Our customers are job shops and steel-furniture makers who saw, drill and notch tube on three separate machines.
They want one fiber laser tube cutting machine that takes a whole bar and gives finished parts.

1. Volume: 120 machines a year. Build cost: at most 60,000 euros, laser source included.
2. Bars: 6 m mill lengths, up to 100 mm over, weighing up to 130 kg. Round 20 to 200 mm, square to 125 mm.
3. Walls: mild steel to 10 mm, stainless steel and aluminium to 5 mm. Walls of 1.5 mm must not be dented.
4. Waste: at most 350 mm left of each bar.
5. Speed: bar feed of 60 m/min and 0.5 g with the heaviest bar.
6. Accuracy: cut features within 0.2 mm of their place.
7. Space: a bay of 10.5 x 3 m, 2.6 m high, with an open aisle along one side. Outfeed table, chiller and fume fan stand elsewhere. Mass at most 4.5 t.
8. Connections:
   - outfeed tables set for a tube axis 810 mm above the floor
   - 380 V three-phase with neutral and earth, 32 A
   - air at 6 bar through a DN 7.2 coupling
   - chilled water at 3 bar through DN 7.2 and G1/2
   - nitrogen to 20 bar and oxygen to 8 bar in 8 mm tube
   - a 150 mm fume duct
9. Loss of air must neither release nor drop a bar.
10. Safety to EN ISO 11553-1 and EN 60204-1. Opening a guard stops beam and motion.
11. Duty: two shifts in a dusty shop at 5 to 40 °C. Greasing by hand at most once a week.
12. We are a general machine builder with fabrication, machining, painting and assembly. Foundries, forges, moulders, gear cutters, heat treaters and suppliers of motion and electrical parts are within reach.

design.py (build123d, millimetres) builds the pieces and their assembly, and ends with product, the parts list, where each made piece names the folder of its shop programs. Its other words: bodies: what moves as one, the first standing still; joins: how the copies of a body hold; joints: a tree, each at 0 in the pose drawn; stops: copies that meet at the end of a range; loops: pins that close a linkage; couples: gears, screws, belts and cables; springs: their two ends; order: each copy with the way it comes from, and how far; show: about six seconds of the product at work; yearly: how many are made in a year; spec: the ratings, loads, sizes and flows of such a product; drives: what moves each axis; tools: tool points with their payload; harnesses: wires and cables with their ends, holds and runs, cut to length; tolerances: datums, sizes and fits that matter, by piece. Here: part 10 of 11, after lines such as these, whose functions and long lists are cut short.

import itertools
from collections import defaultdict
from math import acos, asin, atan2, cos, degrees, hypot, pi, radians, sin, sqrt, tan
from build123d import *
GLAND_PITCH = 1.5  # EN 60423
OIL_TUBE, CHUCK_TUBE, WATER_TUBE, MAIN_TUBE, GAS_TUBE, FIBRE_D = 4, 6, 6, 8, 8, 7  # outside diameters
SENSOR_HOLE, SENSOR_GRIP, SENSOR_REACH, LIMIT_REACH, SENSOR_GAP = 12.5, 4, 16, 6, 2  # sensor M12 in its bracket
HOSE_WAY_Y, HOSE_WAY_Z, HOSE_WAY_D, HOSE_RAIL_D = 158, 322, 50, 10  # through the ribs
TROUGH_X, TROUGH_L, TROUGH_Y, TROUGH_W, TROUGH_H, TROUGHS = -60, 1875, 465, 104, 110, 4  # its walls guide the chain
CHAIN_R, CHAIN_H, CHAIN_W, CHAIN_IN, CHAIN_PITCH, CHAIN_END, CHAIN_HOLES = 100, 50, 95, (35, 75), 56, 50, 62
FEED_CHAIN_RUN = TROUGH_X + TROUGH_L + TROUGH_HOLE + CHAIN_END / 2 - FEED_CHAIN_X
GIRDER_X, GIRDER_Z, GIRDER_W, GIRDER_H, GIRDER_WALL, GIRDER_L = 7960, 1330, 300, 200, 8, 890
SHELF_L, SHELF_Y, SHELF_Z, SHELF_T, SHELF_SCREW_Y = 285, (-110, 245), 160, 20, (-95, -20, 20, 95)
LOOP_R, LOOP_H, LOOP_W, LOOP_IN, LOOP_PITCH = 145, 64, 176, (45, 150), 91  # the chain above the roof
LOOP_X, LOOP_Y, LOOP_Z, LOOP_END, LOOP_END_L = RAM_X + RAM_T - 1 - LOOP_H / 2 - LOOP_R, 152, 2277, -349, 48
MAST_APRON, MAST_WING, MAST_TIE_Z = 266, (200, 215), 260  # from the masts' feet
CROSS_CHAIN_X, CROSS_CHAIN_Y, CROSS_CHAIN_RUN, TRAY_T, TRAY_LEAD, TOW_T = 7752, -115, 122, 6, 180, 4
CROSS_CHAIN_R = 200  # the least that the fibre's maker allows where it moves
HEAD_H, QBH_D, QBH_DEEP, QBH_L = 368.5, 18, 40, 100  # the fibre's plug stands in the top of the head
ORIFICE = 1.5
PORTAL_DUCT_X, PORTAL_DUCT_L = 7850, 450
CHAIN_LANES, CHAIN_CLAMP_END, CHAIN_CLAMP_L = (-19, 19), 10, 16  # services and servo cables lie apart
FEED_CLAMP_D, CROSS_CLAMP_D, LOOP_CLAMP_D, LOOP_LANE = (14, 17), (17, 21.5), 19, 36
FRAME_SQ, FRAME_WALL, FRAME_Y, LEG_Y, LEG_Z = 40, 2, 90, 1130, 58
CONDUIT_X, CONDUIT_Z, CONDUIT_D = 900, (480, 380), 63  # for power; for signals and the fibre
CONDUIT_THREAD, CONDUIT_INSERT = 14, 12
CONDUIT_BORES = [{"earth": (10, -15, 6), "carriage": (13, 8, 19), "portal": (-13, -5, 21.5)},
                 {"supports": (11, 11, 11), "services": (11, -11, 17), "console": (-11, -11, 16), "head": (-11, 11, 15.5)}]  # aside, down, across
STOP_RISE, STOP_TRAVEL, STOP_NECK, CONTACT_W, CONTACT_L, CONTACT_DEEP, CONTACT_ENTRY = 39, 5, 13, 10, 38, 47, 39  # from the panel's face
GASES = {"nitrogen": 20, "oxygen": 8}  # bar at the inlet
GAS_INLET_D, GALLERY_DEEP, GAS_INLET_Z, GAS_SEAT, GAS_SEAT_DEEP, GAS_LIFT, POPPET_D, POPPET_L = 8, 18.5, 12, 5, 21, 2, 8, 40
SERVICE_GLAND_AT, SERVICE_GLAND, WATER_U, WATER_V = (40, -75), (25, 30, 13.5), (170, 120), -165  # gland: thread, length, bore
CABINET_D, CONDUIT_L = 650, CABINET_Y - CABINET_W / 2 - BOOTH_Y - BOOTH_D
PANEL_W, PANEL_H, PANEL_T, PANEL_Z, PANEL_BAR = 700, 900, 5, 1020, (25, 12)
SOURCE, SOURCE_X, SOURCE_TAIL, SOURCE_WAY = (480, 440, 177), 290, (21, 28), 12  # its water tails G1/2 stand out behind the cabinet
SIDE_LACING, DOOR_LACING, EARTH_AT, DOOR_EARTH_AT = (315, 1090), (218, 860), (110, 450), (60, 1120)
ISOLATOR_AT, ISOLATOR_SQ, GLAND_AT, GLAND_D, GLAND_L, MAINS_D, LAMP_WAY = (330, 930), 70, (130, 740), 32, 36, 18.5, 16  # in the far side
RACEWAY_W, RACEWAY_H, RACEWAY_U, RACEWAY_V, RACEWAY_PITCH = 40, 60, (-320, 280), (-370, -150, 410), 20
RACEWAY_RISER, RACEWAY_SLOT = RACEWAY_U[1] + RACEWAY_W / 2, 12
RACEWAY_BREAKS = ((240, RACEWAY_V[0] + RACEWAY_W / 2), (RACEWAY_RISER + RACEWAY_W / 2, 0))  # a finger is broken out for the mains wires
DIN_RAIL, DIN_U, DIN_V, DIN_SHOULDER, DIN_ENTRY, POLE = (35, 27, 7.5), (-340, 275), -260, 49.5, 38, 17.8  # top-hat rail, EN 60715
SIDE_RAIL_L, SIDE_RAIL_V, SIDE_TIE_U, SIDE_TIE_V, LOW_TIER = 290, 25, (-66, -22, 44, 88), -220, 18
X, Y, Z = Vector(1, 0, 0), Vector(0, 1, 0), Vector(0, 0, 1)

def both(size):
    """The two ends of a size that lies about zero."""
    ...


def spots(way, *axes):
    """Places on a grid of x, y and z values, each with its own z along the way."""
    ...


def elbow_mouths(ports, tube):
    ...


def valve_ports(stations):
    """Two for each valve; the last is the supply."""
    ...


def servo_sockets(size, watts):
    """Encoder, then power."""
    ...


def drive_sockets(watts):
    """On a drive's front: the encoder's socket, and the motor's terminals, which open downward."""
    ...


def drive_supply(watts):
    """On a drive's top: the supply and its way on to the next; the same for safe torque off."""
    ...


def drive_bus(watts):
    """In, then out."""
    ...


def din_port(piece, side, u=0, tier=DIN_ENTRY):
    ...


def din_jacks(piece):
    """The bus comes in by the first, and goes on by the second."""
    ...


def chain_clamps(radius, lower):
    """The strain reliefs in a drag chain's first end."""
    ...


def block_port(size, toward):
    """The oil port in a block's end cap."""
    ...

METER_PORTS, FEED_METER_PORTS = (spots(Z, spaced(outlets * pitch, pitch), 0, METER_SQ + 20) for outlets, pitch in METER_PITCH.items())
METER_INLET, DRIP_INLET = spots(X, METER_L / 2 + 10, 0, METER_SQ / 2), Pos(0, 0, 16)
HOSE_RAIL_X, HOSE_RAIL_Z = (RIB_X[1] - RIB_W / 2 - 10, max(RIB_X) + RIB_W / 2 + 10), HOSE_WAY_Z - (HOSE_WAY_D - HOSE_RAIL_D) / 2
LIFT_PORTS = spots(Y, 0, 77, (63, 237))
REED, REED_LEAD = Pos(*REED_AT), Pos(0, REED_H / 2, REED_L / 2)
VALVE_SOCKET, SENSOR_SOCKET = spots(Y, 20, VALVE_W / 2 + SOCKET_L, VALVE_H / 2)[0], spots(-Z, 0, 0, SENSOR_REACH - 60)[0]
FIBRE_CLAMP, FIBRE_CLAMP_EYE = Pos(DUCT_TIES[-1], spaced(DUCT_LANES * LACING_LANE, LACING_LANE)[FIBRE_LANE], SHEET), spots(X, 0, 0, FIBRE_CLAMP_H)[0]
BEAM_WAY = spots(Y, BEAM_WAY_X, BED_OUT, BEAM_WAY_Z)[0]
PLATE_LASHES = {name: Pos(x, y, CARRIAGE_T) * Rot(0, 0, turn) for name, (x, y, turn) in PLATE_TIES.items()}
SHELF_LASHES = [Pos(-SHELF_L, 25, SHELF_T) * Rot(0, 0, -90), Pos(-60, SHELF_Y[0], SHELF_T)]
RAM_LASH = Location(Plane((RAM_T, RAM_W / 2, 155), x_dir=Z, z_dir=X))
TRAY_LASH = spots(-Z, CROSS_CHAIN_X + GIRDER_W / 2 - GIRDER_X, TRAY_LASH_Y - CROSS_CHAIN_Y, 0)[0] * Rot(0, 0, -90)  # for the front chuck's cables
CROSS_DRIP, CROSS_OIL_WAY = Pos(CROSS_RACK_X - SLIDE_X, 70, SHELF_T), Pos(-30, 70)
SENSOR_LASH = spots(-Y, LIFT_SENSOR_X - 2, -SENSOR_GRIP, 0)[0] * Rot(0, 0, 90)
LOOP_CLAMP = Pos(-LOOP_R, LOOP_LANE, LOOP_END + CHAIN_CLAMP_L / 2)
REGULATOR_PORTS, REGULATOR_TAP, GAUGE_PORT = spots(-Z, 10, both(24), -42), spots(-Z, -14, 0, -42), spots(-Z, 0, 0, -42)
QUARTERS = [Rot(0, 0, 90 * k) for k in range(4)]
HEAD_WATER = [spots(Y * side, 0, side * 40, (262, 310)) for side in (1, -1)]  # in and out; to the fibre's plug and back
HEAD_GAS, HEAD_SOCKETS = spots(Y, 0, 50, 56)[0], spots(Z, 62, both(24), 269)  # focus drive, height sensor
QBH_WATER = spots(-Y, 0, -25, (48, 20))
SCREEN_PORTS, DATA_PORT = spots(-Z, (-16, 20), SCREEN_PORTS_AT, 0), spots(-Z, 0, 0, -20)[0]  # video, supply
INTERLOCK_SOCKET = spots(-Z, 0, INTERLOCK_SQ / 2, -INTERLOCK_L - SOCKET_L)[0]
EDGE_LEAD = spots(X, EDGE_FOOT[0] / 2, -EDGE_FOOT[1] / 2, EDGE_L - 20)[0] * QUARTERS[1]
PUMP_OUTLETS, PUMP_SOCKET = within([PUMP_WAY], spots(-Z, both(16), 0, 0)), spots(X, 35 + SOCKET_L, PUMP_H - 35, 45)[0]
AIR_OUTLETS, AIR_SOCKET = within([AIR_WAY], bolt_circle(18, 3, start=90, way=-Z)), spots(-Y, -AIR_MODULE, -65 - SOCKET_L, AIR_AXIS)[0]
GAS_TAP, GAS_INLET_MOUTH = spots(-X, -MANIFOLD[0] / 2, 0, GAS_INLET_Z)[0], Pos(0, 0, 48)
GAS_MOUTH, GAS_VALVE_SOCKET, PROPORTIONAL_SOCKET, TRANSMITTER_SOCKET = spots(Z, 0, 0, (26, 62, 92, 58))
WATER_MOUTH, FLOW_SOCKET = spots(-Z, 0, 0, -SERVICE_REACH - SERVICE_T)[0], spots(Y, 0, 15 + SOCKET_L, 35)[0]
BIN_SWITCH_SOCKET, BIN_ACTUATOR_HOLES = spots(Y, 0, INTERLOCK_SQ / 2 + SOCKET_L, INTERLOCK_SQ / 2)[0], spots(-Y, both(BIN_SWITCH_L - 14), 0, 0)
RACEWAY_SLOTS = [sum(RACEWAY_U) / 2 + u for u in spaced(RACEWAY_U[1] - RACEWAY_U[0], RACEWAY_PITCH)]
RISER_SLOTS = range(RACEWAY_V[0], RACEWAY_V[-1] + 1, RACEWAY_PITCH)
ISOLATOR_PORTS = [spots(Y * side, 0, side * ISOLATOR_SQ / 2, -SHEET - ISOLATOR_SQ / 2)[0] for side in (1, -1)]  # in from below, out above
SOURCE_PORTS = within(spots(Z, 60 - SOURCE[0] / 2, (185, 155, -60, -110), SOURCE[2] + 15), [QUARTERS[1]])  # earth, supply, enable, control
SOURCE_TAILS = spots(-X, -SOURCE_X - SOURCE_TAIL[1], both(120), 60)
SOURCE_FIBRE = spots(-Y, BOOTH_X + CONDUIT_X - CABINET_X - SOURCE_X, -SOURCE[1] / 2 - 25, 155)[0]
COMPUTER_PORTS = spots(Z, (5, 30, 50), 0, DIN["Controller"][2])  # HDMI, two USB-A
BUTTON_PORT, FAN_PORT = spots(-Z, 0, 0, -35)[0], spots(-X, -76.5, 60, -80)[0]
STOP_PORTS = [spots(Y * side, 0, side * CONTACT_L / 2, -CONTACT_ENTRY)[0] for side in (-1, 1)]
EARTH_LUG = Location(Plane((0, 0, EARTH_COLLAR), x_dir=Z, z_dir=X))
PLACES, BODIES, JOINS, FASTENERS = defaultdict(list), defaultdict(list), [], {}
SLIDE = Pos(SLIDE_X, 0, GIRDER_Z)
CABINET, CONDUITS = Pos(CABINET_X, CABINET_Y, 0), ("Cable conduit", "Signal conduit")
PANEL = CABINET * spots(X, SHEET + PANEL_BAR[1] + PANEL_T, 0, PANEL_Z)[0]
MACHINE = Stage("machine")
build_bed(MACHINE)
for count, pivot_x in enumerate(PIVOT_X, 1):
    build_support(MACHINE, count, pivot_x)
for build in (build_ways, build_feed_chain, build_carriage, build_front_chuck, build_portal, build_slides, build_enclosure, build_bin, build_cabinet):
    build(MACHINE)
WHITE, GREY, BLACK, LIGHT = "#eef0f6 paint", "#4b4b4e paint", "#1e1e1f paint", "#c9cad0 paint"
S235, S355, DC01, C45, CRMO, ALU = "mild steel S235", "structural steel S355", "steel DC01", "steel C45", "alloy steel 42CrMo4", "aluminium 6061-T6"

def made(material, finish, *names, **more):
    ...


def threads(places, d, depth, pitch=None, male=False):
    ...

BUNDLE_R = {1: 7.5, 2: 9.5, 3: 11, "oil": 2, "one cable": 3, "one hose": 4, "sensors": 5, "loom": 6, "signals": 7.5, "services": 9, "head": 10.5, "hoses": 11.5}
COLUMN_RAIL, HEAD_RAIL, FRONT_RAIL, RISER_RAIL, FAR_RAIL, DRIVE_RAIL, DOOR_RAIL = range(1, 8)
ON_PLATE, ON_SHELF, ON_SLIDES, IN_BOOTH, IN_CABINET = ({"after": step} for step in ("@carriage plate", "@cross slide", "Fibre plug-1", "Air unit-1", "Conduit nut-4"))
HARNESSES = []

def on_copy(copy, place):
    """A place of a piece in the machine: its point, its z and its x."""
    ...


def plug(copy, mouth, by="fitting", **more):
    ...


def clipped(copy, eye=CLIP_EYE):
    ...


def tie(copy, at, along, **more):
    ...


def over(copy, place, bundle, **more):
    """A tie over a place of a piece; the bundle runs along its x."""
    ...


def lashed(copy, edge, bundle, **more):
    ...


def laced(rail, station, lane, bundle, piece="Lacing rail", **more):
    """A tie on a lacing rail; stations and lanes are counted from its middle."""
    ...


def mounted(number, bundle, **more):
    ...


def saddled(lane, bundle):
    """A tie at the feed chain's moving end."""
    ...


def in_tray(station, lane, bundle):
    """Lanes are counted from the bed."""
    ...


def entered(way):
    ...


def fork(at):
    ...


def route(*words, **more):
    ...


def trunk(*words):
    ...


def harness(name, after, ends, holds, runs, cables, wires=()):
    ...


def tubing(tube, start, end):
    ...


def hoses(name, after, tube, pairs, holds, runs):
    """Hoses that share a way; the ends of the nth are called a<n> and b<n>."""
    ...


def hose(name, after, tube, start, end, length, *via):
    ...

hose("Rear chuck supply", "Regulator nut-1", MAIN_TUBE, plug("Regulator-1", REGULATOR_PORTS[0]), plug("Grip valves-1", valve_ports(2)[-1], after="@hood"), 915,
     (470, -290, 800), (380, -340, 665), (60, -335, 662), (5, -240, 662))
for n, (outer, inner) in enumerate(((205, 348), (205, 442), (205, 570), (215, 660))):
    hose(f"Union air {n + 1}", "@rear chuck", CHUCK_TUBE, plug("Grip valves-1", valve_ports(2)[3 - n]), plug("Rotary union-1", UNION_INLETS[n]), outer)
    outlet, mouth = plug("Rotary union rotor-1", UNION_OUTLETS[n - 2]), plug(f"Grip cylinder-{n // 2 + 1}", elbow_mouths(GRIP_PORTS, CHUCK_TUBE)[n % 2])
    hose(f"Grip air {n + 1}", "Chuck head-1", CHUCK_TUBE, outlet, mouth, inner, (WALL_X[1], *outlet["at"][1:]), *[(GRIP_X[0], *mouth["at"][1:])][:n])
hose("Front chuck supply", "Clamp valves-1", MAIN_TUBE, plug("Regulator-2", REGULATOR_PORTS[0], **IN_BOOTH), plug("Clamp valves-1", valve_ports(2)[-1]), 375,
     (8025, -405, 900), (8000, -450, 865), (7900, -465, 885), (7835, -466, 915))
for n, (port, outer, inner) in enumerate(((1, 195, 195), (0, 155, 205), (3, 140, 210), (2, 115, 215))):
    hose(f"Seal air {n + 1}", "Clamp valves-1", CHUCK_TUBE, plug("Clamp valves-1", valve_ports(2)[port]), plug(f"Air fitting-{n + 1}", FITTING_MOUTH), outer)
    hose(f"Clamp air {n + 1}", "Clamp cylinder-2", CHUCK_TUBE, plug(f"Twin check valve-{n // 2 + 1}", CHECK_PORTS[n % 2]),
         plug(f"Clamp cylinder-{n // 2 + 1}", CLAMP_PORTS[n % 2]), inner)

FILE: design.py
for n, length in ((1, 150), (2, 170)):
    hose(f"Gauge line {n}", f"Regulator nut-{n}", OIL_TUBE, plug(f"Regulator-{n}", REGULATOR_TAP[0]), plug(f"Pressure gauge-{n}", GAUGE_PORT[0]), length)

# Oil: each distributor meters it to four blocks and a rack, and the carriage's to the rear chuck's gears too.
FEED_OIL = [plug("Carriage oil distributor-1", port) for port in FEED_METER_PORTS]
FEED_ELBOWS = [plug(f"Feed block-{n}", elbow_mouths(block_port(30, Z), OIL_TUBE)[0]) for n in (1, 2, 3, 4)]
CROSS_ELBOWS = [plug(f"{piece}-{n}", elbow_mouths(block_port(20, way), OIL_TUBE)[0]) for piece, way in (("Cross block", Y), ("Far cross block", -Y)) for n in (1, 2)]
hoses("Near blocks oil", "@carriage plate", OIL_TUBE, [(FEED_OIL[1], FEED_ELBOWS[0]), (FEED_OIL[2], FEED_ELBOWS[2])],
      {"far": clipped("Tube clip-1"), "near": clipped("Tube clip-2")}, [["a1", 245, "far", 351, "near", 140, "b1"], ["a2", 245, "far"], ["near", 365, "b2"]])
hose("Far rear block oil", "@carriage plate", OIL_TUBE, FEED_OIL[0], FEED_ELBOWS[1], 135)
hose("Feed rack oil", "@carriage plate", OIL_TUBE, FEED_OIL[4], plug("Drip nozzle-1", DRIP_INLET), 270, (310, 300, 725))
hose("Far front block oil", "@carriage plate", OIL_TUBE, FEED_OIL[5], FEED_ELBOWS[3], 340)
hoses("Rear gear oil", "@rear chuck", OIL_TUBE, [(FEED_OIL[3], plug("Drip nozzle-2", DRIP_INLET))], {"housing": mounted(3, "oil")},
      [["a1", 600, (195, 200, 850), (200, -10, 930), "housing", 122, "b1"]])
hose("Cross rack oil", "Drip nozzle-3", OIL_TUBE, plug("Oil distributor-1", METER_PORTS[0]), plug("Drip nozzle-3", DRIP_INLET), 220,
     (SLIDE * Pos(0, 0, SHELF_Z) * CROSS_OIL_WAY).position)
for n, (elbow, length, *via) in enumerate(((3, 58), (2, 175, (8149, 6, 1385)), (0, 175, (8149, -8, 1385)), (1, 58)), 1):
    hose(f"Cross block oil {n}", "@portal", OIL_TUBE, plug("Oil distributor-1", METER_PORTS[n], after="@cross slide"), CROSS_ELBOWS[elbow], length, *via)

# Each servo has a screened motor cable and an encoder cable from its drive. They are laid before the covers go on, and led into the cabinet last.
#   feed 1.8 kW, 400 V 8.4 A: large drive 1           front chuck 1.8 kW, 400 V 8.4 A: large drive 2
#   rear chuck 1.3 kW, 400 V 5.4 A: medium drive 1    cross 0.85 kW, 400 V 3.5 A: medium drive 2
#   height 0.4 kW, 230 V 2.8 A, brake 24 V 0.3 A: small drive
AXES = {"feed": ("Large servo drive-1", 3000, 130, 1800, 8.4), "front chuck": ("Large servo drive-2", 3000, 130, 1800, 8.4),
        "rear chuck": ("Medium servo drive-1", 1500, 130, 1300, 5.4), "cross": ("Medium servo drive-2", 1500, 130, 850, 3.5),
        "height": ("Small servo drive-1", 400, 60, 400, 2.8)}


def cores(prefix, amps, **colours):
    return [[net if net == "PE" else f"{prefix} {net}", str(pin), str(pin), colour, 0 if net == "PE" else amps] for pin, (net, colour) in enumerate(colours.items(), 1)]

def servo_ends(axis, **more):
    drive, rating, size, watts, _ = AXES[axis]
    motor, (signal, power), plugs = f"{axis.capitalize()} motor-1", drive_sockets(rating), ("M23 12", "M23 6") if size > 60 else ("M12 8", "M12 power 6")
    return {f"{axis} feedback": plug(drive, signal, "D-sub 9", exit=[0, 0, -1], keyed="numbered sleeves", **IN_CABINET),
            f"{axis} output": plug(drive, power, "ferrule", pitch=5, **IN_CABINET),
            **{f"{axis} {end}": plug(motor, socket, by, **more) for end, socket, by in zip(("encoder", "motor"), servo_sockets(size, watts), plugs)}}


def servo_cables(axis):
    braked = axis == "height"
    phases = cores(axis, AXES[axis][4], U="brown", V="black", W="grey", PE="green-yellow", **({"B1": "red", "B2": "white"} if braked else {}))
    return [{"kind": f"{'6x0.75' if braked else '4x1.5'} screened chain cable", "d": 8.5, "from": f"{axis} output", "to": f"{axis} motor", "cores": phases},
            {"kind": "6x0.25 screened chain cable", "d": 6.1, "from": f"{axis} feedback", "to": f"{axis} encoder",
             "cores": cores(axis, 0.2, VCC="red", GND="black", DATA="blue", NDATA="violet", CLOCK="green", NCLOCK="yellow")}]


def cabinet_holds(lane, axes, *stations):
    """Up the cabinet's side, and along the rail under the drives; each station has its number of axes."""
    return {"low": laced(RISER_RAIL, -1, lane, axes, **IN_CABINET), "high": laced(RISER_RAIL, 1, lane, axes, **IN_CABINET),
            **{f"drives {n}": laced(DRIVE_RAIL, station, -lane, left, **IN_CABINET) for n, (station, left) in enumerate(stations, 1)}}


def conduit(way):
    """A bundle's hold where it leaves the cabinet."""
    piece, bores = next(pair for pair in zip(CONDUITS, CONDUIT_BORES) if way in pair[1])
    return clipped(f"{piece}-1", Pos(*bores[way][:2], CONDUIT_INSERT / 2 - CONDUIT_THREAD)) | IN_CABINET


def chained(chain, radius, lane, length):
    bend = (PLACES[chain][0] * Pos(-radius, CHAIN_LANES[lane])).position
    return route("chain fixed", length, bend, "chain moving", chain=True)


def between_glides(lane, length):
    y = TROUGH_Y + 0.6 * CHAIN_LANES[lane]
    return route("tray 1", length, (7400, y, 268), (3780, y, 262), "chain fixed") | {"in": "Chain trough-4"}


def earthed(number, u, **more):
    """From the earth terminals to a stud."""
    return {"earth terminal": plug("Earth terminals-1", din_port("Earth terminals", -1, u), "ferrule", **IN_CABINET),
            "earth stud": plug(f"Earth stud-{number}", EARTH_LUG, "ring M6", **more)}


EARTH_WIRE = ["PE", "earth terminal.1", "earth stud.1", "10 mm2 green-yellow"]
harness("Enclosure earth", IN_CABINET["after"], earthed(2, -8), {"conduit": conduit("earth")},
        [["earth terminal", 395, (8480, 850, 510), "conduit", 215, (8380, 725, 520), "earth stud"]], [], [EARTH_WIRE])
harness("Carriage", "Grommet-1", servo_ends("feed") | servo_ends("rear chuck", exit=[0, 1, 0]) | earthed(1, 8),
        {**cabinet_holds(-1, 2, (-2, 1)), "conduit": conduit("carriage"), "tray 3": in_tray(3, 4, 2), "tray 2": in_tray(2, 4, 2), "tray 1": in_tray(1, 1, 2),
         "chain fixed": clipped("Feed chain-1", chain_clamps(CHAIN_R, FEED_CHAIN_RUN)[1]), "chain moving": saddled(1, 2), "entry": entered("power"),
         "plate": mounted(1, 2), "housing": mounted(2, 1)},
        [trunk("drives 1", 265, "high", 201, "low", 295, (8430, 868, 540), "conduit", 430, "tray 3", 281, "tray 2", 440, "tray 1"), between_glides(1, 3850), chained("Feed chain", CHAIN_R, 1, 4177),
         ["earth terminal", 180, "low"], ["tray 3", 345, (8150, 500, 350), (8120, 380, 375), "earth stud"],
         trunk("chain moving", 355, (470, 490, 560), "entry", 120, "plate", 410, (380, 135, 790), "housing"),
         ["plate", 310, (500, 190, 780), "feed motor"], ["plate", 345, (510, 190, 800), "feed encoder"],
         ["housing", 215, "rear chuck motor"], ["housing", 245, "rear chuck encoder"],
         ["high", 325, "feed output"], ["high", 440, "feed feedback"], ["drives 1", 425, "rear chuck output"], ["drives 1", 485, "rear chuck feedback"]],
        servo_cables("feed") + servo_cables("rear chuck"), [EARTH_WIRE])
harness("Portal", "Clamp valves-1", servo_ends("front chuck", exit=[-1, 0, 0], after="@front chuck") | servo_ends("cross", **ON_SLIDES) | servo_ends("height", **ON_SLIDES),
        {**cabinet_holds(1, 3, (-2, 2), (0, 2)), "conduit": conduit("portal"), "tray 3": in_tray(3, 5, 3), "tray 2": in_tray(2, 5, 3),
         "foot": laced(COLUMN_RAIL, -2, 1, 3), "column": laced(COLUMN_RAIL, 1, 1, 3), "servo": lashed("Cross chain tray-1", TRAY_LASH, 1),
         "chain fixed": laced(2, 0, 1, 2, "Tie bracket"), "chain moving": clipped("Cross chain-1", chain_clamps(CROSS_CHAIN_R, CROSS_CHAIN_RUN)[0]) | ON_SLIDES,
         "mast": tie("Fixed chain mast-1", (LOOP_X - LOOP_R - LOOP_H / 2 + BUNDLE_R[1], LOOP_Y - 24, GIRDER_Z + SHELF_Z + SHELF_T + MAST_TIE_Z), Z, **ON_SLIDES)},
        [trunk("drives 2", 201, "drives 1", 270, "high", 201, "low", 230, "conduit", 410, "tray 3", 281, "tray 2", 645, (7750, 490, 540), "foot", 301,
               "column", 385, (7745, 250, 1275), "chain fixed"), chained("Cross chain", CROSS_CHAIN_R, 0, 1025),
         trunk("column", 455, (7790, 330, 1190), "servo"), ["servo", 225, "front chuck motor"], ["servo", 265, "front chuck encoder"],
         ["chain moving", 445, (7775, 70, 1660), (7820, 15, 1672), "cross motor"], ["chain moving", 275, (7775, 70, 1730), "cross encoder"],
         ["chain moving", 380, (7770, 110, 1660), (7887, 130, 1660), "mast", 315, "height motor"], ["mast", 310, "height encoder"],
         ["high", 410, "front chuck output"], ["high", 500, "front chuck feedback"],
         ["drives 2", 365, "cross output"], ["drives 2", 445, "cross feedback"], ["drives 2", 425, "height output"], ["drives 2", 455, "height feedback"]],
        servo_cables("front chuck") + servo_cables("cross") + servo_cables("height"))

# The cabinet's circuit. Its wires are dressed through the ducts; their points are given on the mounting plate.
#   380 V, 25 A, five cores: gland, isolator, mains terminals
#   laser breaker, C20: laser source, 13.7 A      breaker, C16: contactor, then from drive to drive, 10 A
#   control breaker, C6, 230 V: supply, fan       24 V, 10 A: safety relay, controller, field terminals, terminal board, height controller
#   Both channels of the stop circuit pass the cabinet's button, the console's button, the door's interlock, the inlet's safety edge and the bin's
#   interlock, each from the field terminals and back; the safety relay drops the contactor, the drives' torque and the beam.
#   The reset button starts the relay again, through the contactor's mirror contact.
#   field terminals' fuse, 4 A: 24 V from drive to drive for their logic, 0.5 A each, and for the height motor's brake, 0.3 A
THREE_PHASES = {"L1": "brown", "L2": "black", "L3": "grey"}
NEUTRAL, EARTH, DC = {"N": "blue"}, {"PE": "green-yellow"}, {"+24V": "red", "0V": "white"}
LOW_DUCT, MIDDLE_DUCT, TOP_DUCT = RACEWAY_V


def on_panel(copy, place):
    return (PANEL.inverse() * Pos(on_copy(copy, place)[0])).position


def slot_near(u, slots=RACEWAY_SLOTS):
    return min(slots, key=lambda slot: abs(slot - u))


def into_duct(u, row, side):
    """Through the nearest slot in the upper (1) or lower (-1) wall of a row."""
    return [(slot_near(u), row + side * (RACEWAY_W / 2 + 5), DIN_ENTRY), (slot_near(u), row)]


def clamp(copy, side, u=0, pitch=5, tier=DIN_ENTRY):
    """Terminals over (1) or under (-1) a device on the rail, and their way into the nearest duct."""
    port = din_port(copy.rsplit("-", 1)[0], side, u, tier)
    return plug(copy, port, "ferrule", pitch=pitch), into_duct(on_panel(copy, port).X, MIDDLE_DUCT if side > 0 else LOW_DUCT, -side)


def drive_feed(axis, onward=False, ducted=False):
    copy, rating, *_ = AXES[axis]
    port = drive_supply(rating)[onward]
    u, _, w = on_panel(copy, port)
    under = TOP_DUCT - RACEWAY_W / 2 - 12
    return plug(copy, port, "ferrule", pitch=6), [(u, under, w)] + [(slot_near(u), under, DIN_ENTRY), (slot_near(u), TOP_DUCT)] * ducted


def torque_off(axis, onward=False, ducted=False):
    """These wires run under the supply's."""
    copy, rating, *_ = AXES[axis]
    port = drive_supply(rating)[2 + onward]
    u, _, w = on_panel(copy, port)
    under, aside = TOP_DUCT - RACEWAY_W / 2 - 26, slot_near(u - RACEWAY_W)
    return plug(copy, port, "ferrule", pitch=3.5), [(u, under, w)] + [(aside, under, DIN_ENTRY), (aside, TOP_DUCT)] * ducted


def from_below(copy, port, by="ferrule", aside=0, **more):
    """An end on the cabinet's floor or far side; its wires rise into the lowest duct."""
    u, v, w = on_panel(copy, port * Pos(0 if by == "ferrule" else 10, 0, 50))
    return plug(copy, port, by, **more), [(u, v, w), *into_duct(u + aside, LOW_DUCT, -1)]


def from_side(piece, u, slot, rise):
    """Terminals over a device on the side rail; their wires cross to a slot of the middle duct."""
    port = din_port(piece, 1, u)
    across, _, w = on_panel(f"{piece}-1", port)
    v = MIDDLE_DUCT + rise
    return plug(f"{piece}-1", port, "ferrule", pitch=5), [(across, v, w), (slot, v, w - 40), (slot, v, DIN_ENTRY), (slot, MIDDLE_DUCT)]


def lead(name, start, end, size, amps, nets, prefix=""):
    """Single wires from terminal to terminal. Points in a duct have no depth: each lead takes a layer of its own."""
    (a, out), (b, back) = start, end
    riser = [(RACEWAY_RISER, way[-1][1]) for way in (out, back) if out[-1][1] != back[-1][1]]
    way = list(dict.fromkeys([*out, *riser, *back[::-1]]))
    layer = RACEWAY_H / 2 + 6 * (len(HARNESSES) % 5 - 2)
    points = [(PANEL * Pos(*(*point, layer)[:3])).position for point in way]
    line = [Vector(a["at"]), *points, Vector(b["at"])]
    run = {"via": ["a", round(sum((q - p).length - 4 for p, q in zip(line, line[1:]))), *map(list, points), "b"], "dressed": True}
    wires = [[net if net in ("PE", *DC) else prefix + net, f"a.{pin}", f"b.{pin}", f"{size} mm2 {colour}", amps * (net != "PE")]
             for pin, (net, colour) in enumerate(nets.items(), 1)]
    ducted = len(back) > 1 and back[0][1] > LOW_DUCT
    harness(name, "Outlet filter-1", {"a": a, "b": b}, {}, [run | ({"in": "Wiring duct-1"} if ducted else {})], [], wires)


def signals(*nets):
    return dict.fromkeys(nets, "violet")


def patch(name, plugs, *lengths):
    """Bus cables between the plugs, two by two."""
    for n, (a, b, length) in enumerate(zip(plugs[::2], plugs[1::2], lengths), 1):
        harness(f"{name} {n}", "Outlet filter-1", {"a": a, "b": b}, {}, [["a", length, "b"]], [{"kind": "Cat6", "d": 5, "from": "a", "to": "b"}])


def stop_ends(number, **more):
    return {f"stop {end}": plug(f"Stop button contacts-{number}", port, "ferrule", pitch=CONTACT_W, **more)
            for end, port in zip(("in", "out"), STOP_PORTS)}


MAINS = THREE_PHASES | NEUTRAL | EARTH
harness("Mains cable", "Mains gland nut-1",
        {"supply": {"by": "open", "at": on_copy("Mains gland-1", Pos(0, 0, GLAND_L + 25))[0], "out": [0, -1, 0]},
         "isolator": plug("Isolator-1", ISOLATOR_PORTS[0], "ferrule", pitch=12)},
        {"gland": clipped("Mains gland-1", Pos(0, 0, GLAND_L - 5))}, [["supply", 30, "gland", 325, "isolator"]],
        [{"kind": "5x10 cable", "d": MAINS_D, "from": "supply", "to": "isolator", "cores": cores("mains", 25, **MAINS)}])
ISOLATOR_U, _, ISOLATOR_W = on_panel("Isolator-1", ISOLATOR_PORTS[1])
(MAINS_U, _), (_, MAINS_V) = RACEWAY_BREAKS
lead("Switched mains", (plug("Isolator-1", ISOLATOR_PORTS[1], "ferrule", pitch=12), [(ISOLATOR_U, MAINS_V, ISOLATOR_W), (ISOLATOR_U, MAINS_V), (RACEWAY_RISER, MAINS_V)]),
     (clamp("Mains terminals-1", -1, 10, 12)[0], [(MAINS_U, LOW_DUCT)]), 10, 25, MAINS)
lead("Cabinet earth", clamp("Mains terminals-1", -1, -26), from_below("Earth stud-3", EARTH_LUG, "ring M6"), 10, 0, EARTH)
lead("Laser earth", clamp("Mains terminals-1", -1, -35), from_below("Laser source-1", SOURCE_PORTS[0], aside=10), 4, 0, EARTH)
lead("Laser breaker", clamp("Mains terminals-1", 1, 28, 6), clamp("Laser breaker-1", 1, pitch=POLE), 4, 13.7, THREE_PHASES)
lead("Laser supply", clamp("Laser breaker-1", -1, pitch=POLE), from_below("Laser source-1", SOURCE_PORTS[1], aside=8, pitch=10), 4, 13.7, THREE_PHASES, "laser ")
lead("Drive breaker", clamp("Mains terminals-1", 1, 10, 6), clamp("Breaker-1", 1, pitch=POLE), 4, 10, THREE_PHASES)
lead("Contactor", clamp("Breaker-1", -1, pitch=POLE), clamp("Contactor-1", -1, 6, 10), 2.5, 10, THREE_PHASES, "fused ")
lead("Feed drive supply", clamp("Contactor-1", 1, 6, 10), drive_feed("feed", ducted=True), 2.5, 10, THREE_PHASES, "drive ")
for before, axis, amps in zip(AXES, list(AXES)[1:], (7, 4, 2, 2)):
    phases = {"L3": "grey"} if axis == "height" else THREE_PHASES
    lead(f"{axis.capitalize()} drive supply", drive_feed(before, True), drive_feed(axis), 2.5, amps, phases | EARTH, "drive ")
lead("Height drive return", clamp("Mains terminals-1", 1, -5, 6), drive_feed("height", True, True), 2.5, 2, NEUTRAL | EARTH)
lead("Control breaker", clamp("Mains terminals-1", 1, -18, 6), clamp("Control breaker-1", 1, pitch=POLE), 4, 1.5, {"L1": "brown"} | NEUTRAL)
lead("Supply input", clamp("Control breaker-1", -1, 3, POLE), clamp("Power supply-1", -1, 10, 8), 1.5, 1.3, {"L1": "brown"} | NEUTRAL, "control ")
lead("Supply earth", clamp("Mains terminals-1", 1, -30), clamp("Power supply-1", -1, -10), 1.5, 0, EARTH)
lead("Fan", clamp("Control breaker-1", -1, -3, POLE), from_below("Filter fan-1", FAN_PORT, pitch=5), 1.5, 0.2, {"L1": "brown"} | NEUTRAL, "control ")
for copy, u, there, amps in (("Safety relay-1", 20, 5, 0.5), ("Controller-1", 0, 50, 2), ("Field terminals-1", -20, 50, 5)):
    lead(f"{copy[:-2]} supply", clamp("Power supply-1", 1, u), clamp(copy, 1, there), 1.5, amps, DC)
lead("Contactor coil", clamp("Safety relay-1", 1, -5), clamp("Contactor-1", 1, -16), 0.75, 0.3, signals("COIL") | {"0V": "white"})
lead("Stop circuit", clamp("Safety relay-1", -1, 3.6, 3.6), clamp("Field terminals-1", 1, 25), 0.75, 0.05, signals("S11", "S12", "S21", "S22"))
lead("Beam enable", clamp("Safety relay-1", -1, -7.2, 3.6), from_below("Laser source-1", SOURCE_PORTS[2], aside=-16, pitch=5), 0.75, 0.05, signals("EN1", "EN2"))
lead("Beam control", clamp("Controller-1", -1, 30), from_below("Laser source-1", SOURCE_PORTS[3], aside=-5, pitch=5), 0.5, 0.05, signals("GATE", "POWER", "READY", "COMMON"))
BUTTONS, LAMPS = ("ON", "OFF", "RESET", "BEAM"), ("RED", "AMBER", "GREEN")
lead("Panel signals", clamp("Controller-1", 1, -20), clamp("Field terminals-1", 1, -20), 0.5, 0.15, signals(*BUTTONS, *LAMPS))
BUS = [plug("Controller-1", din_jacks("Controller")[1], "RJ45"), *(plug(drive, port, "RJ45") for drive, rating, *_ in AXES.values() for port in drive_bus(rating))]
patch("Drive bus", BUS, 720, 150, 150, 125, 110)

# One loom serves the lamp and the door, and crosses the hinge in a hanging loop.
DOOR_LOOM = [("S11", "stop in.1"), ("S21", "stop in.2"), ("S11A", "stop out.1"), ("S21A", "stop out.2"), *((net, f"{net}.2") for net in BUTTONS),
             *(("+24V", f"{net}.1") for net in BUTTONS), *((net, f"lamp.{pin}") for pin, net in enumerate((*LAMPS, "0V"), 1))]
FIELD, FIELD_WAY = clamp("Field terminals-1", -1, 10)
LOOM_V = slot_near(SIDE_LACING[1] - PANEL_Z, RISER_SLOTS)
LOOM_WAY = [list((PANEL * Pos(u, v, DIN_ENTRY)).position) for u, v, *_ in (*FIELD_WAY, (RACEWAY_RISER, LOW_DUCT), (RACEWAY_RISER, LOOM_V), (PANEL_W / 2 + 10, LOOM_V))]
harness("Door loom", "Button nut-4",
        {"field": FIELD | IN_CABINET, "lamp": plug("Signal lamp-1", spots(-Z, 0, 0, 0)[0], "lead", pitch=2.2, **IN_CABINET),
         "earth": plug("Earth stud-4", EARTH_LUG, "ring M6"), **stop_ends(2),
         **{net: plug(f"Push button-{n}", BUTTON_PORT, "ferrule", pitch=8) for n, net in enumerate(BUTTONS, 1)}},
        {"back": laced(FAR_RAIL, -1, 1, "loom", **IN_CABINET), "side": laced(FAR_RAIL, 1, 1, "loom", **IN_CABINET),
         "low": laced(DOOR_RAIL, 1, 1, "loom"), "door": laced(DOOR_RAIL, 2, 1, "loom")},
        [{"via": ["field", 1285, *LOOM_WAY, "back"], "in": "Wiring duct-1", "dressed": True}, {"via": ["back", 201, "side"], "cover": "grey braid"},
         {"via": ["side", 465, [8740, 1500, 880], "low"], "cover": "grey braid"}, ["low", 101, "door"], {"via": ["side", 585, "lamp"], "cover": "sleeve"},
         ["door", 165, "stop in"], ["door", 265, "stop out"], ["door", 195, "earth"],
         ["door", 180, "ON"], ["door", 150, "OFF"], ["door", 145, "RESET"], ["door", 165, "BEAM"]], [],
        [*([net, f"field.{pin}", end, f"0.5 mm2 {DC.get(net, 'violet')}", 0.15] for pin, (net, end) in enumerate(DOOR_LOOM, 2)),
         ["PE", "field.1", "earth.1", "2.5 mm2 green-yellow"]])

# The side rail takes the field wiring: its terminal board serves every sensor and valve over the bus.
lead("Side rail earth", clamp("Mains terminals-1", 1, -37), from_side("Earth terminals", 0, -310, 50), 10, 0, EARTH)
lead("Height controller supply", clamp("Power supply-1", 1, -10), from_side("Height controller", 0, -290, 45), 1.5, 1.3, DC)
lead("Terminal board supply", clamp("Power supply-1", 1, 10), from_side("Terminal board", 70, -270, 45), 1.5, 4, DC)
FIELD_BUS = [plug(f"{piece}-1", din_jacks(piece)[k], "RJ45") for piece, k in (("Controller", 0), ("Terminal board", 0), ("Terminal board", 1), ("Height controller", 0))]
patch("Field bus", FIELD_BUS, 375, 98)

# Beside the contactor, the safety relay switches both channels of safe torque off, from drive to drive.
TORQUE_OFF = signals("STO1", "STO2") | {"0V": "white"}
lead("Feed torque off", clamp("Safety relay-1", 1, 0, 3.6, LOW_TIER), torque_off("feed", ducted=True), 0.5, 0.1, TORQUE_OFF)
for before, axis in zip(AXES, list(AXES)[1:]):
    lead(f"{axis.capitalize()} torque off", torque_off(before, True), torque_off(axis), 0.5, 2, TORQUE_OFF | DC)

# The drives keep their 24 V while the contactor is off. It comes in at the height drive, which switches the brake, and goes on beside the torque-off wires.
lead("Drive logic supply", clamp("Field terminals-1", 1, 50, tier=LOW_TIER), torque_off("height", True, True), 0.75, 2.8, DC)

# The safety relay's start input S34; a contactor that has welded keeps it open.
lead("Reset", clamp("Field terminals-1", 1, -20, tier=LOW_TIER), clamp("Contactor-1", 1, 5, tier=LOW_TIER), 0.75, 0.05, signals("RESET"))
lead("Contactor feedback", clamp("Contactor-1", 1, -16, tier=LOW_TIER), clamp("Safety relay-1", 1, 8, tier=LOW_TIER), 0.75, 0.05, signals("S34"))

# Cord sets go from the terminals to each unit. M12, IEC 60947-5-2: pin 1 is +24 V, pin 3 is 0 V, pin 4 the signal.
PIN_COLOURS = ("brown", "white", "blue", "black", "grey", "pink", "violet", "orange")


def sensing(net, kind="cable"):
    return kind, 0.05, "+24V", None, "0V", net


def coils(name, stations, kind="cable"):
    first, second, *others = (f"{name} {n + 1}{side}" for n in range(stations) for side in "AB")
    return kind, 0.15, first, second, "0V", *others


def cord_sets(start, units):
    """Each unit has its kind of cable, its amps and the nets of its pins; the cores take the terminals in turn."""
    ways, cables = itertools.count(1), []
    for end, (kind, amps, *nets) in units.items():
        used = [[net, str(next(ways)), str(pin), colour, amps] for pin, (net, colour) in enumerate(zip(nets, PIN_COLOURS), 1) if net]
        cables.append({"kind": f"{len(used)}x0.25 {kind}", "from": start, "to": end, "cores": used})
    return cables


def terminals(u, tier, piece="Terminal board", pitch=3.5):
    return plug(f"{piece}-1", din_port(piece, -1, u, tier), "ferrule", pitch=pitch, **IN_CABINET)


def side_tie(number, bundle):
    return over("Side plate-1", Pos(SIDE_TIE_U[number], SIDE_TIE_V) * QUARTERS[1], bundle, **IN_CABINET)


def angled(copy, socket, way, pins=4, **more):
    return plug(copy, socket, f"M12 {pins}", exit=list(way), keyed="numbered sleeves", **more)


# Air at 6 bar lifts and lowers each support; the feed runs over it only once its reed switch reports it down.
FULL_TIES = (6295, 6070, 5720, 5280, 4780, 4380, 3980, 3610, 3380)
RAIL_TIES = (7540, 7100, 6665, *FULL_TIES, 3020, 2600, 2150, 1750, 1295)
LIFT_HOSES = [(n, k) for n in (1, 2, 3) for k in (0, 1)]
harness("Supports", "Lift valves-1",
        {"board": terminals(-55, DIN_ENTRY), "coils": angled("Lift valves-1", VALVE_SOCKET, X, 8),
         "air": plug("Air unit-1", AIR_OUTLETS[1], **IN_BOOTH), "supply": plug("Lift valves-1", valve_ports(3)[-1]),
         **{f"reed {n}": plug(f"Reed switch-{n}", REED_LEAD, "lead", pitch=1.5, after=f"Lever nut-{n}") for n in (1, 2, 3)},
         **{f"a{way}": plug("Lift valves-1", port) for way, port in enumerate(valve_ports(3)[:-1], 1)},
         **{f"b{way}": plug(f"Lift cylinder-{n}", LIFT_PORTS[k], after=f"Lever nut-{n}") for way, (n, k) in enumerate(LIFT_HOSES, 1)}},
        {"side": side_tie(0, "loom"), "conduit": conduit("supports"), "tray 3": in_tray(3, 0, "loom"), "beam": fork(BEAM_WAY.position + Y * 30),
         **{f"tie {x}": tie("Hose rail-1", (x, HOSE_WAY_Y, HOSE_RAIL_Z + HOSE_RAIL_D / 2 + BUNDLE_R["hoses" if x in FULL_TIES else "signals"]), X) for x in RAIL_TIES}},
        [trunk("board", 205, "side", 340, "conduit", 435, "tray 3", 300, (8100, 470, 330), (8040, 430, 345), "beam"),
         route("beam", 725, (8025, 190, 345), (7900, 125, 330), (7760, 155, 320), f"tie {RAIL_TIES[0]}", cover="spiral"),
         trunk(f"tie {RAIL_TIES[0]}", *(word for a, b in zip(RAIL_TIES, RAIL_TIES[1:]) for word in (a - b + 1, f"tie {b}"))),
         ["air", 650, (7800, 660, 480), (7990, 520, 350), "beam"], ["tie 3380", 360, (3290, 125, 380), (3215, 125, 510), "supply"], ["tie 3380", 275, (3300, 175, 440), "coils"],
         ["a1", 215, "tie 3020"], ["a2", 210, "tie 3020"], *([f"a{way}", length, "tie 3380"] for way, length in enumerate((230, 230, 215, 210), 3)),
         ["tie 1295", 355, (1120, 160, 325), "b1"], ["tie 1295", 180, "b2"], ["tie 3610", 140, "b3"], ["tie 3610", 306, (3800, 150, 320), "b4"], ["tie 6295", 140, "b5"], ["tie 6295", 300, (6485, 150, 320), "b6"],
         ["tie 1295", 280, "reed 1"], ["tie 3980", 280, "reed 2"], ["tie 6665", 280, "reed 3"]],
        [*cord_sets("board", {"coils": coils("LIFT", 3), **{f"reed {n}": ("cable", 0.05, "+24V", None, f"DOWN {n}") for n in (1, 2, 3)}}),
         tubing(MAIN_TUBE, "air", "supply"), *(tubing(MAIN_TUBE, f"a{way}", f"b{way}") for way in range(1, 7))])

# Air, oil and signals reach the carriage in the feed chain's inner lane; the cords of the service plate branch off in the tray.
SERVICE_UNITS = {"pump": ("Oil pump-1", PUMP_SOCKET, Y, ("cable", 1, "+24V", "PUMP", "0V", "OIL LEVEL")),
                 "air switch": ("Air unit-1", AIR_SOCKET, Y, sensing("AIR")), "flow switch": ("Flow switch-1", FLOW_SOCKET, Y, sensing("WATER")),
                 "transmitter": ("Pressure transmitter-1", TRANSMITTER_SOCKET, Y, sensing("GAS PRESSURE", "screened cable")),
                 **{gas: (f"Gas valve-{n}", GAS_VALVE_SOCKET, -Z, ("cable", 0.5, None, None, "0V", gas.upper())) for n, gas in enumerate(GASES, 1)},
                 "proportional": ("Proportional valve-1", PROPORTIONAL_SOCKET, -Z, ("screened cable", 0.4, "+24V", "GAS SET", "0V"))}
harness("Carriage services", "Grommet-1",
        {"board": terminals(-30, LOW_TIER), "service board": terminals(25, DIN_ENTRY), "coils": angled("Grip valves-1", VALVE_SOCKET, Y, 5),
         "trip": angled("Proximity sensor-1", SENSOR_SOCKET, X), "limit": angled("Limit sensor-1", SENSOR_SOCKET * Pos(0, 0, SENSOR_REACH - LIMIT_REACH), X),
         "air": plug("Air unit-1", AIR_OUTLETS[2], **IN_BOOTH), "regulator": plug("Regulator-1", REGULATOR_PORTS[1], after="@hood"),
         "oil": plug("Oil pump-1", PUMP_OUTLETS[1], **IN_BOOTH), "distributor": plug("Carriage oil distributor-1", METER_INLET[0], **ON_PLATE),
         **{end: angled(copy, socket, way, **IN_BOOTH) for end, (copy, socket, way, _) in SERVICE_UNITS.items()}},
        {"side": side_tie(1, "services"), "conduit": conduit("services"),
         "tray 3": in_tray(3, 3, "services"), "tray 2": in_tray(2, 3, "services"), "tray 1": in_tray(1, 0, "signals"),
         "gland": clipped("Service gland-1", Pos(0, 0, SERVICE_GLAND[1] - 5)) | IN_BOOTH,
         "chain fixed": clipped("Feed chain-1", chain_clamps(CHAIN_R, FEED_CHAIN_RUN)[0]), "chain moving": saddled(0, "signals"),
         "air entry": entered("air"), "entry": entered("control"),
         **{name: over("Carriage plate-1", PLATE_LASHES[name], bundle, **ON_PLATE) for name, bundle in (("far", "one hose"), ("rear", "one cable"), ("barrel", "one hose"))}},
        [trunk("board", 205, "side", 290, "conduit", 405, "tray 3", 281, "tray 2", 440, "tray 1"), between_glides(0, 3850), chained("Feed chain", CHAIN_R, 0, 4180),
         trunk("service board", 200, "side"), ["air", 565, (7720, 620, 500), (7670, 490, 320), "tray 1"], ["oil", 510, (7770, 640, 420), (7680, 490, 330), "tray 1"],
         ["chain moving", 240, (410, 465, 540), "trip"], ["chain moving", 185, (395, 460, 520), "limit"],
         ["chain moving", 310, (435, 455, 570), "air entry", 460, (440, 300, 715), (540, 200, 670), "barrel", 495, (560, -200, 720), (520, -255, 880), "regulator"],
         ["chain moving", 270, (420, 440, 570), "entry", 150, "far", 405, (200, 290, 650), (40, 240, 650), "rear", 305, "coils"], ["far", 85, "distributor"],
         trunk("tray 2", 435, (7800, 600, 360), (7755, 720, 405), "gland"), ["gland", 145, "pump"],
         ["gland", 125, "air switch"], ["gland", 125, "flow switch"], ["gland", 600, (7770, 925, 500), (7950, 935, 600), "transmitter"],
         ["gland", 335, (7770, 900, 500), "nitrogen"], ["gland", 370, (7775, 910, 500), "oxygen"], ["gland", 415, (7780, 920, 500), "proportional"]],
        [*cord_sets("board", {"trip": sensing("SUPPORT NEAR", "chain cable"), "limit": sensing("FEED LIMIT", "chain cable"), "coils": coils("GRIP", 2, "chain cable")}),
         *cord_sets("service board", {end: unit[-1] for end, unit in SERVICE_UNITS.items()}),
         tubing(MAIN_TUBE, "air", "regulator"), tubing(OIL_TUBE, "oil", "distributor")])

# The operator's side is fed over the portal: screen, data sockets, stop button, interlock, safety edge, and the front chuck's valves and air.
# The cord of the bin's interlock leaves this loom at the conduit.
STOP_LOOP, DOOR_LOOP = ("S11A", "S21A", "S11B", "S21B"), ("S11B", "S11C", "S21B", "S21C")
EDGE_LOOP, BIN_LOOP = ("S11C", "S11D", "S21C", "S21D"), ("S11D", "S12", "S21D", "S22")
DUCT_ENDS = [Vector(PORTAL_DUCT_X, y, GIRDER_Z - GIRDER_H / 2 - FRAME_SQ + FRAME_WALL + BUNDLE_R["head"]) for y in both(PORTAL_DUCT_L)]
harness("Console", "@enclosure",

        {"board": terminals(30, LOW_TIER), "coils": angled("Clamp valves-1", VALVE_SOCKET, -X, 5),
         "picture": plug("Controller-1", COMPUTER_PORTS[0], "HDMI", **IN_CABINET), "screen": plug("Monitor-1", SCREEN_PORTS[0], "HDMI"),
         "screen supply": plug("Monitor-1", SCREEN_PORTS[1], "M8 3"),
         **{f"data {n}": plug("Controller-1", COMPUTER_PORTS[n], "USB-A", **IN_CABINET) for n in (1, 2)},
         **{f"socket {n}": plug(f"Data socket-{n}", DATA_PORT, "lead", after=f"Socket nut-{n}") for n in (1, 2)},
         "stop terminals": terminals(22, LOW_TIER, "Field terminals", 5), "door terminals": terminals(47, LOW_TIER, "Field terminals", 5),
         "strip": {"by": "strip", "at": [7770, -500, 1075], "along": [0, -1, 0]}, **stop_ends(1, after="Stop button contacts-1"),
         "interlock": plug("Interlock-1", INTERLOCK_SOCKET, "M12 4", after="Interlock-1"),
         "edge terminals": terminals(-3, LOW_TIER, "Field terminals", 5), "edge": plug("Safety edge-1", EDGE_LEAD, "lead", pitch=1.5, after="Safety edge-1"),
         "bin terminals": terminals(-28, LOW_TIER, "Field terminals", 5), "bin": plug("Bin interlock-1", BIN_SWITCH_SOCKET, "M12 4", **IN_CABINET),
         "air": plug("Air unit-1", AIR_OUTLETS[0], **IN_BOOTH), "regulator": plug("Regulator-2", REGULATOR_PORTS[1])},
        {"side": side_tie(3, "signals"), "conduit": conduit("console"), "tray 3": in_tray(3, 1, "signals"), "tray 2": in_tray(2, 1, "signals"),
         "foot": laced(COLUMN_RAIL, -2, -1, "services"), "column": laced(COLUMN_RAIL, 1, -1, "services"),
         "near": fork(DUCT_ENDS[0] - Y * 10), "bracket": laced(1, 0, -1, "signals", "Tie bracket"), "front": laced(FRONT_RAIL, 2, -1, "one cable")},
        [trunk("board", 230, "side", 240, "conduit", 420, "tray 3", 281, "tray 2", 620, (7755, 430, 540), "foot", 301, "column"),
         route("column", 720, (7796, 375, 1130), (7810, 330, 1190), DUCT_ENDS[1] + Y * 30, DUCT_ENDS[1], "near") | {"in": "Portal duct-1"}, trunk("near", 240, (7805, -325, 1110), "bracket"),
         ["picture", 395, "side"], ["data 1", 420, "side"], ["data 2", 435, "side"],
         ["stop terminals", 440, (8240, 880, 695), (8300, 855, 695), (8430, 880, 690), "side"], ["door terminals", 478, (8240, 890, 688), (8300, 855, 688), (8430, 885, 685), "side"],
         ["edge terminals", 418, (8240, 872, 702), (8300, 852, 702), (8430, 876, 695), "side"], ["bracket", 285, "edge"],
         ["bin terminals", 400, (8240, 864, 709), (8300, 849, 709), (8430, 872, 700), "side"], ["conduit", 275, "bin"],
         ["air", 480, (7745, 520, 620), "foot"], ["near", 450, (7920, -300, 1180), (8020, -370, 1050), "regulator"],
         ["near", 685, (7930, -310, 1185), (8030, -380, 1100), (8065, -430, 860), "front", 130, "interlock"],
         ["bracket", 265, "screen"], ["bracket", 255, "screen supply"], ["bracket", 230, "socket 1"], ["bracket", 230, "socket 2"],
         ["bracket", 265, (7760, -455, 1020), (7735, -455, 940), "coils"], ["bracket", 120, "strip", 95, "stop in"], ["strip", 80, "stop out"]],
        [*cord_sets("board", {"coils": coils("CLAMP", 2), "screen supply": ("cable", 1, "+24V", None, "0V")}),
         *cord_sets("stop terminals", {"strip": ("cable", 0.05, *STOP_LOOP)}), *cord_sets("door terminals", {"interlock": ("cable", 0.05, *DOOR_LOOP)}),
         *cord_sets("edge terminals", {"edge": ("cable", 0.05, *EDGE_LOOP)}), *cord_sets("bin terminals", {"bin": ("cable", 0.05, *BIN_LOOP)}),
         {"kind": "HDMI cable", "d": 6, "from": "picture", "to": "screen"},
         *({"kind": "USB cable", "d": 4, "from": f"data {n}", "to": f"socket {n}", "amps": 0.5} for n in (1, 2)), tubing(MAIN_TUBE, "air", "regulator")],
        [[net, f"strip.{pin}", end, f"0.25 mm2 {PIN_COLOURS[pin - 1]}", 0.05]
         for pin, (net, end) in enumerate(zip(STOP_LOOP, ("stop in.1", "stop in.2", "stop out.1", "stop out.2")), 1)])

# Beam, cutting gas, cooling water, focus and height signals pass both chains to the head; the slides' oil and limit sensors branch off between them.
for n, (head_port, plug_port, length) in enumerate(zip(HEAD_WATER[1], QBH_WATER, (205, 120)), 1):
    hose(f"Head water link {n}", "Fibre plug-1", WATER_TUBE, plug("Cutting head-1", head_port), plug("Fibre plug-1", plug_port), length)
harness("Head lines", "Fibre plug-1",
        {"source": plug("Laser source-1", SOURCE_FIBRE, "lead", **IN_CABINET),
         "beam": plug("Fibre plug-1", Pos(0, 0, QBH_L), "mould"),
         "focus terminals": terminals(0, DIN_ENTRY, "Height controller"), "focus": plug("Cutting head-1", HEAD_SOCKETS[0], "M12 8"),
         "amplifier": plug("Height controller-1", din_port("Height controller", -1, -10, LOW_TIER), "BNC", **IN_CABINET),
         "probe": plug("Cutting head-1", HEAD_SOCKETS[1], "BNC"),
         "board": terminals(65, LOW_TIER), "cross": angled("Proximity sensor-2", SENSOR_SOCKET, -Y),
         "bottom": angled("Proximity sensor-3", SENSOR_SOCKET, Z), "top": angled("Proximity sensor-4", SENSOR_SOCKET, -Z),
         "manifold": plug("Gas fitting-1", GAS_MOUTH), "gas": plug("Cutting head-1", HEAD_GAS),
         "cold": plug("Water coupling-1", WATER_MOUTH), "water in": plug("Cutting head-1", HEAD_WATER[0][0]),
         "warm": plug("Flow switch-1", WATER_MOUTH), "water out": plug("Cutting head-1", HEAD_WATER[0][1]),
         "oil": plug("Oil pump-1", PUMP_OUTLETS[0], **IN_BOOTH), "distributor": plug("Oil distributor-1", METER_INLET[0], **ON_SHELF)},
        {"side": side_tie(2, "signals"), "conduit": conduit("head"), "tray 3": clipped("Fibre clamp-1", FIBRE_CLAMP_EYE),
         "foot": laced(HEAD_RAIL, -2, -1, "head"), "column": laced(HEAD_RAIL, 0, -1, "head"),
         "chain fixed": laced(2, 0, -1, "head", "Tie bracket"), "chain moving": clipped("Cross chain-1", chain_clamps(CROSS_CHAIN_R, CROSS_CHAIN_RUN)[1]),
         "loop fixed": clipped("Height chain-1", LOOP_CLAMP), "loop moving": laced(3, 0, 1, "head", "Tie bracket"),
         "ram": lashed("Height slide-1", RAM_LASH, "services"),
         "shelf back": lashed("Drive shelf-1", SHELF_LASHES[0], "sensors", **ON_SHELF), "shelf side": lashed("Drive shelf-1", SHELF_LASHES[1], "sensors", **ON_SHELF),
         "bracket": over("Sensor bracket-1", SENSOR_LASH, "one cable")},
        [trunk("board", 200, "side", 280, "conduit", 385, "tray 3", 675, (7990, 505, 430), "foot", 201, "column",
               580, (7850, 465, 1110), (7790, 370, 1240), (7765, 250, 1285), "chain fixed"), chained("Cross chain", CROSS_CHAIN_R, 1, 1025),
         ["source", 175, "conduit"], ["focus terminals", 205, "side"], ["amplifier", 175, "side"],
         ["manifold", 355, "foot"], ["cold", 670, (7680, 690, 335), (7850, 560, 500), "foot"], ["warm", 645, (7720, 680, 335), (7860, 570, 500), "foot"],
         ["oil", 495, "foot"], trunk("chain moving", 405, (7840, 145, 1760), (7887, 175, 1825), "loop fixed"),
         route("loop fixed", 918, (LOOP_X, LOOP_Y + LOOP_LANE, LOOP_Z), "loop moving", chain=True),
         ["loop moving", 425, (8255, 130, 1715), "beam"], ["loop moving", 410, (8250, 135, 1620), "ram"],
         ["ram", 425, (8270, 125, 1250), "gas"], ["ram", 210, "water in"], ["ram", 160, "water out"],
         ["loop moving", 590, (8300, 110, 1600), "focus"], ["loop moving", 590, (8300, 120, 1600), "probe"],
         trunk("chain moving", 330, (7800, 100, 1620), (7860, 90, 1535), "shelf back", 335, (7900, -90, 1530), (7980, -108, 1518), "shelf side", 270, "bracket", 175, "bottom"),
         ["shelf back", 110, "cross"], ["shelf side", 185, "top"], ["shelf side", 150, (8140, -135, 1505), "distributor"]],
        [{"kind": "armoured fibre", "d": FIBRE_D, "from": "source", "to": "beam"}, {"kind": "coax", "d": 5, "from": "amplifier", "to": "probe"},
         *cord_sets("focus terminals", {"focus": ("screened chain cable", 1, "+24V", "FOCUS HOME", "0V", "FOCUS LIMIT", "FOCUS A+", "FOCUS A-", "FOCUS B+", "FOCUS B-")}),
         *cord_sets("board", {end: sensing(f"{end.upper()} LIMIT", "chain cable") for end in ("cross", "bottom", "top")}),
         {"kind": "PA12 hose 8x5", "d": GAS_TUBE, "from": "manifold", "to": "gas"},
         tubing(WATER_TUBE, "cold", "water in"), tubing(WATER_TUBE, "warm", "water out"), tubing(OIL_TUBE, "oil", "distributor")])


def flow(fluid, bar, clear_bore, start, end, **valves):
    """From just inside one mouth to just inside another; each is a copy and a place on it."""
    inlet, outlet = (on_copy(copy, mouth * Pos(0, 0, -1))[0] for copy, mouth in (start, end))
    return {"of": fluid, "bar": bar, "in": inlet, "out": outlet, "bore": clear_bore, **valves}


FLOWS = [
    *(flow(gas, bar, GAS_LIFT, (f"Gas check valve-{n}", GAS_INLET_MOUTH), ("Gas fitting-1", GAS_MOUTH), open={f"{gas} valve": GAS_LIFT}, shut={f"{gas} valve": 0})
      for n, (gas, bar) in enumerate(GASES.items(), 1)),
    flow("nitrogen", GASES["nitrogen"], ORIFICE, ("Cutting head-1", HEAD_GAS), ("Nozzle-1", spots(-Z, 0, 0, 0)[0])),
    flow("water", 4, 4, *(("Cutting head-1", mouth) for mouth in (HEAD_WATER[0][0], HEAD_WATER[1][0]))),
    flow("water", 4, SOURCE_WAY, *(("Laser source-1", tail) for tail in SOURCE_TAILS)),
]
CONDUIT_THREADS = threads(spots(Z, 0, 0, (0, CONDUIT_L + CONDUIT_THREAD)), CONDUIT_D, CONDUIT_THREAD, GLAND_PITCH, True)

product = {
    "name": "fiber laser tube cutting machine",
    "yearly": 120,
    "pieces": {
        **made(S235, BLACK, "Near beam", "Far beam", "Outrigger", "Foot plate", "Bed rib", "Bed tie", "Rear end plate", "Front end plate", "Near rail pad",
               "Far rail pad", "Cover strip", "Pillow seat", "Anchor lug", "Portal stub", "Portal seat", "Trough arm", "Chain glide", "Stop block",
               "Hose rail", "Limit dog"),
        **made(S235, "#8a8a8d paint", "Trip dog"),
        **made(C45, "blackened steel", "Foot lock nut"),
        **made(S235, "zinc steel", "Level pad"),
        **made(DC01, WHITE, "Side cover", "Long side cover", "Hood", "Hood front", "Hood back"),
        **made(DC01, GREY, "End cap", "End cap cheek", "Hood skirt", "Far hood skirt"),
        **made(DC01, BLACK, "End deck", "Plain deck", "Support deck", "Slag chute", "Chain trough", "Chuck drum", "Cable tray", "Lacing rail"),
        **made(S235, BLACK, "Support arm", "Support lever", "Fork plate", "Fork cheek"),
        **made(S355, BLACK, "Pivot shaft"),
        **made("PA6 cast", "#2c2c2d plastic", "Support wheel"),
        **made(C45, "blackened steel", "Wheel axle", "Cylinder bridge", "Chuck sleeve", "Chuck face plate", "Jaw guide", "End washer"),
        **made(CRMO, "steel", "Long drive pin", "Short drive pin"),
        **made("bronze CuSn12", "bronze", "Fork guide"),
        **made(S235, GREY, "Carriage plate", "Striker", "Chain tow", "Union bracket", "Housing base", "Housing rear wall", "Housing front wall", "Housing tube"),
        **made(S235, WHITE, "Hood tab", "Hood rim"),
        **made(CRMO, "ground steel", "Spindle"),
        **made("bearing steel 100Cr6", "ground steel", "Roller axle"),
        **made(CRMO, "steel", "Rear gear", "Rear pinion", "Ring gear", "Front pinion", "Long wedge fork", "Short wedge fork", "Chuck roller", "Front slide",
               "Synchronising ring", "Short crank pin", "Long crank pin"),
        **made(CRMO, "blackened steel", "Chuck head", "Low rear slide", "High rear slide", "Rear jaw"),
        **made(S355, "blackened steel", "Chuck barrel", "Chuck back plate", "Chuck post", "Post spacer"),
        **made(C45, "zinc steel", "Low roller bracket", "High roller bracket"),
        **made(S235, BLACK, "Chuck stand", "Stand foot", "Near stand foot", "Stand rib", "Portal column", "Portal foot", "Portal girder", "Cross rail pad", "Cross rack pad",
               "Bellows plate", "Cross stop", "Cross chain tray", "Cross chain arm", "Fixed chain mast", "Moving chain mast", "Cross dog", "Sensor bracket"),
        **made(ALU, "anodised aluminium", "Gear case", "Cross slide", "Drive shelf", "Shelf gusset", "Height motor plate", "Nut block", "Height slide",
               "Door handle"),
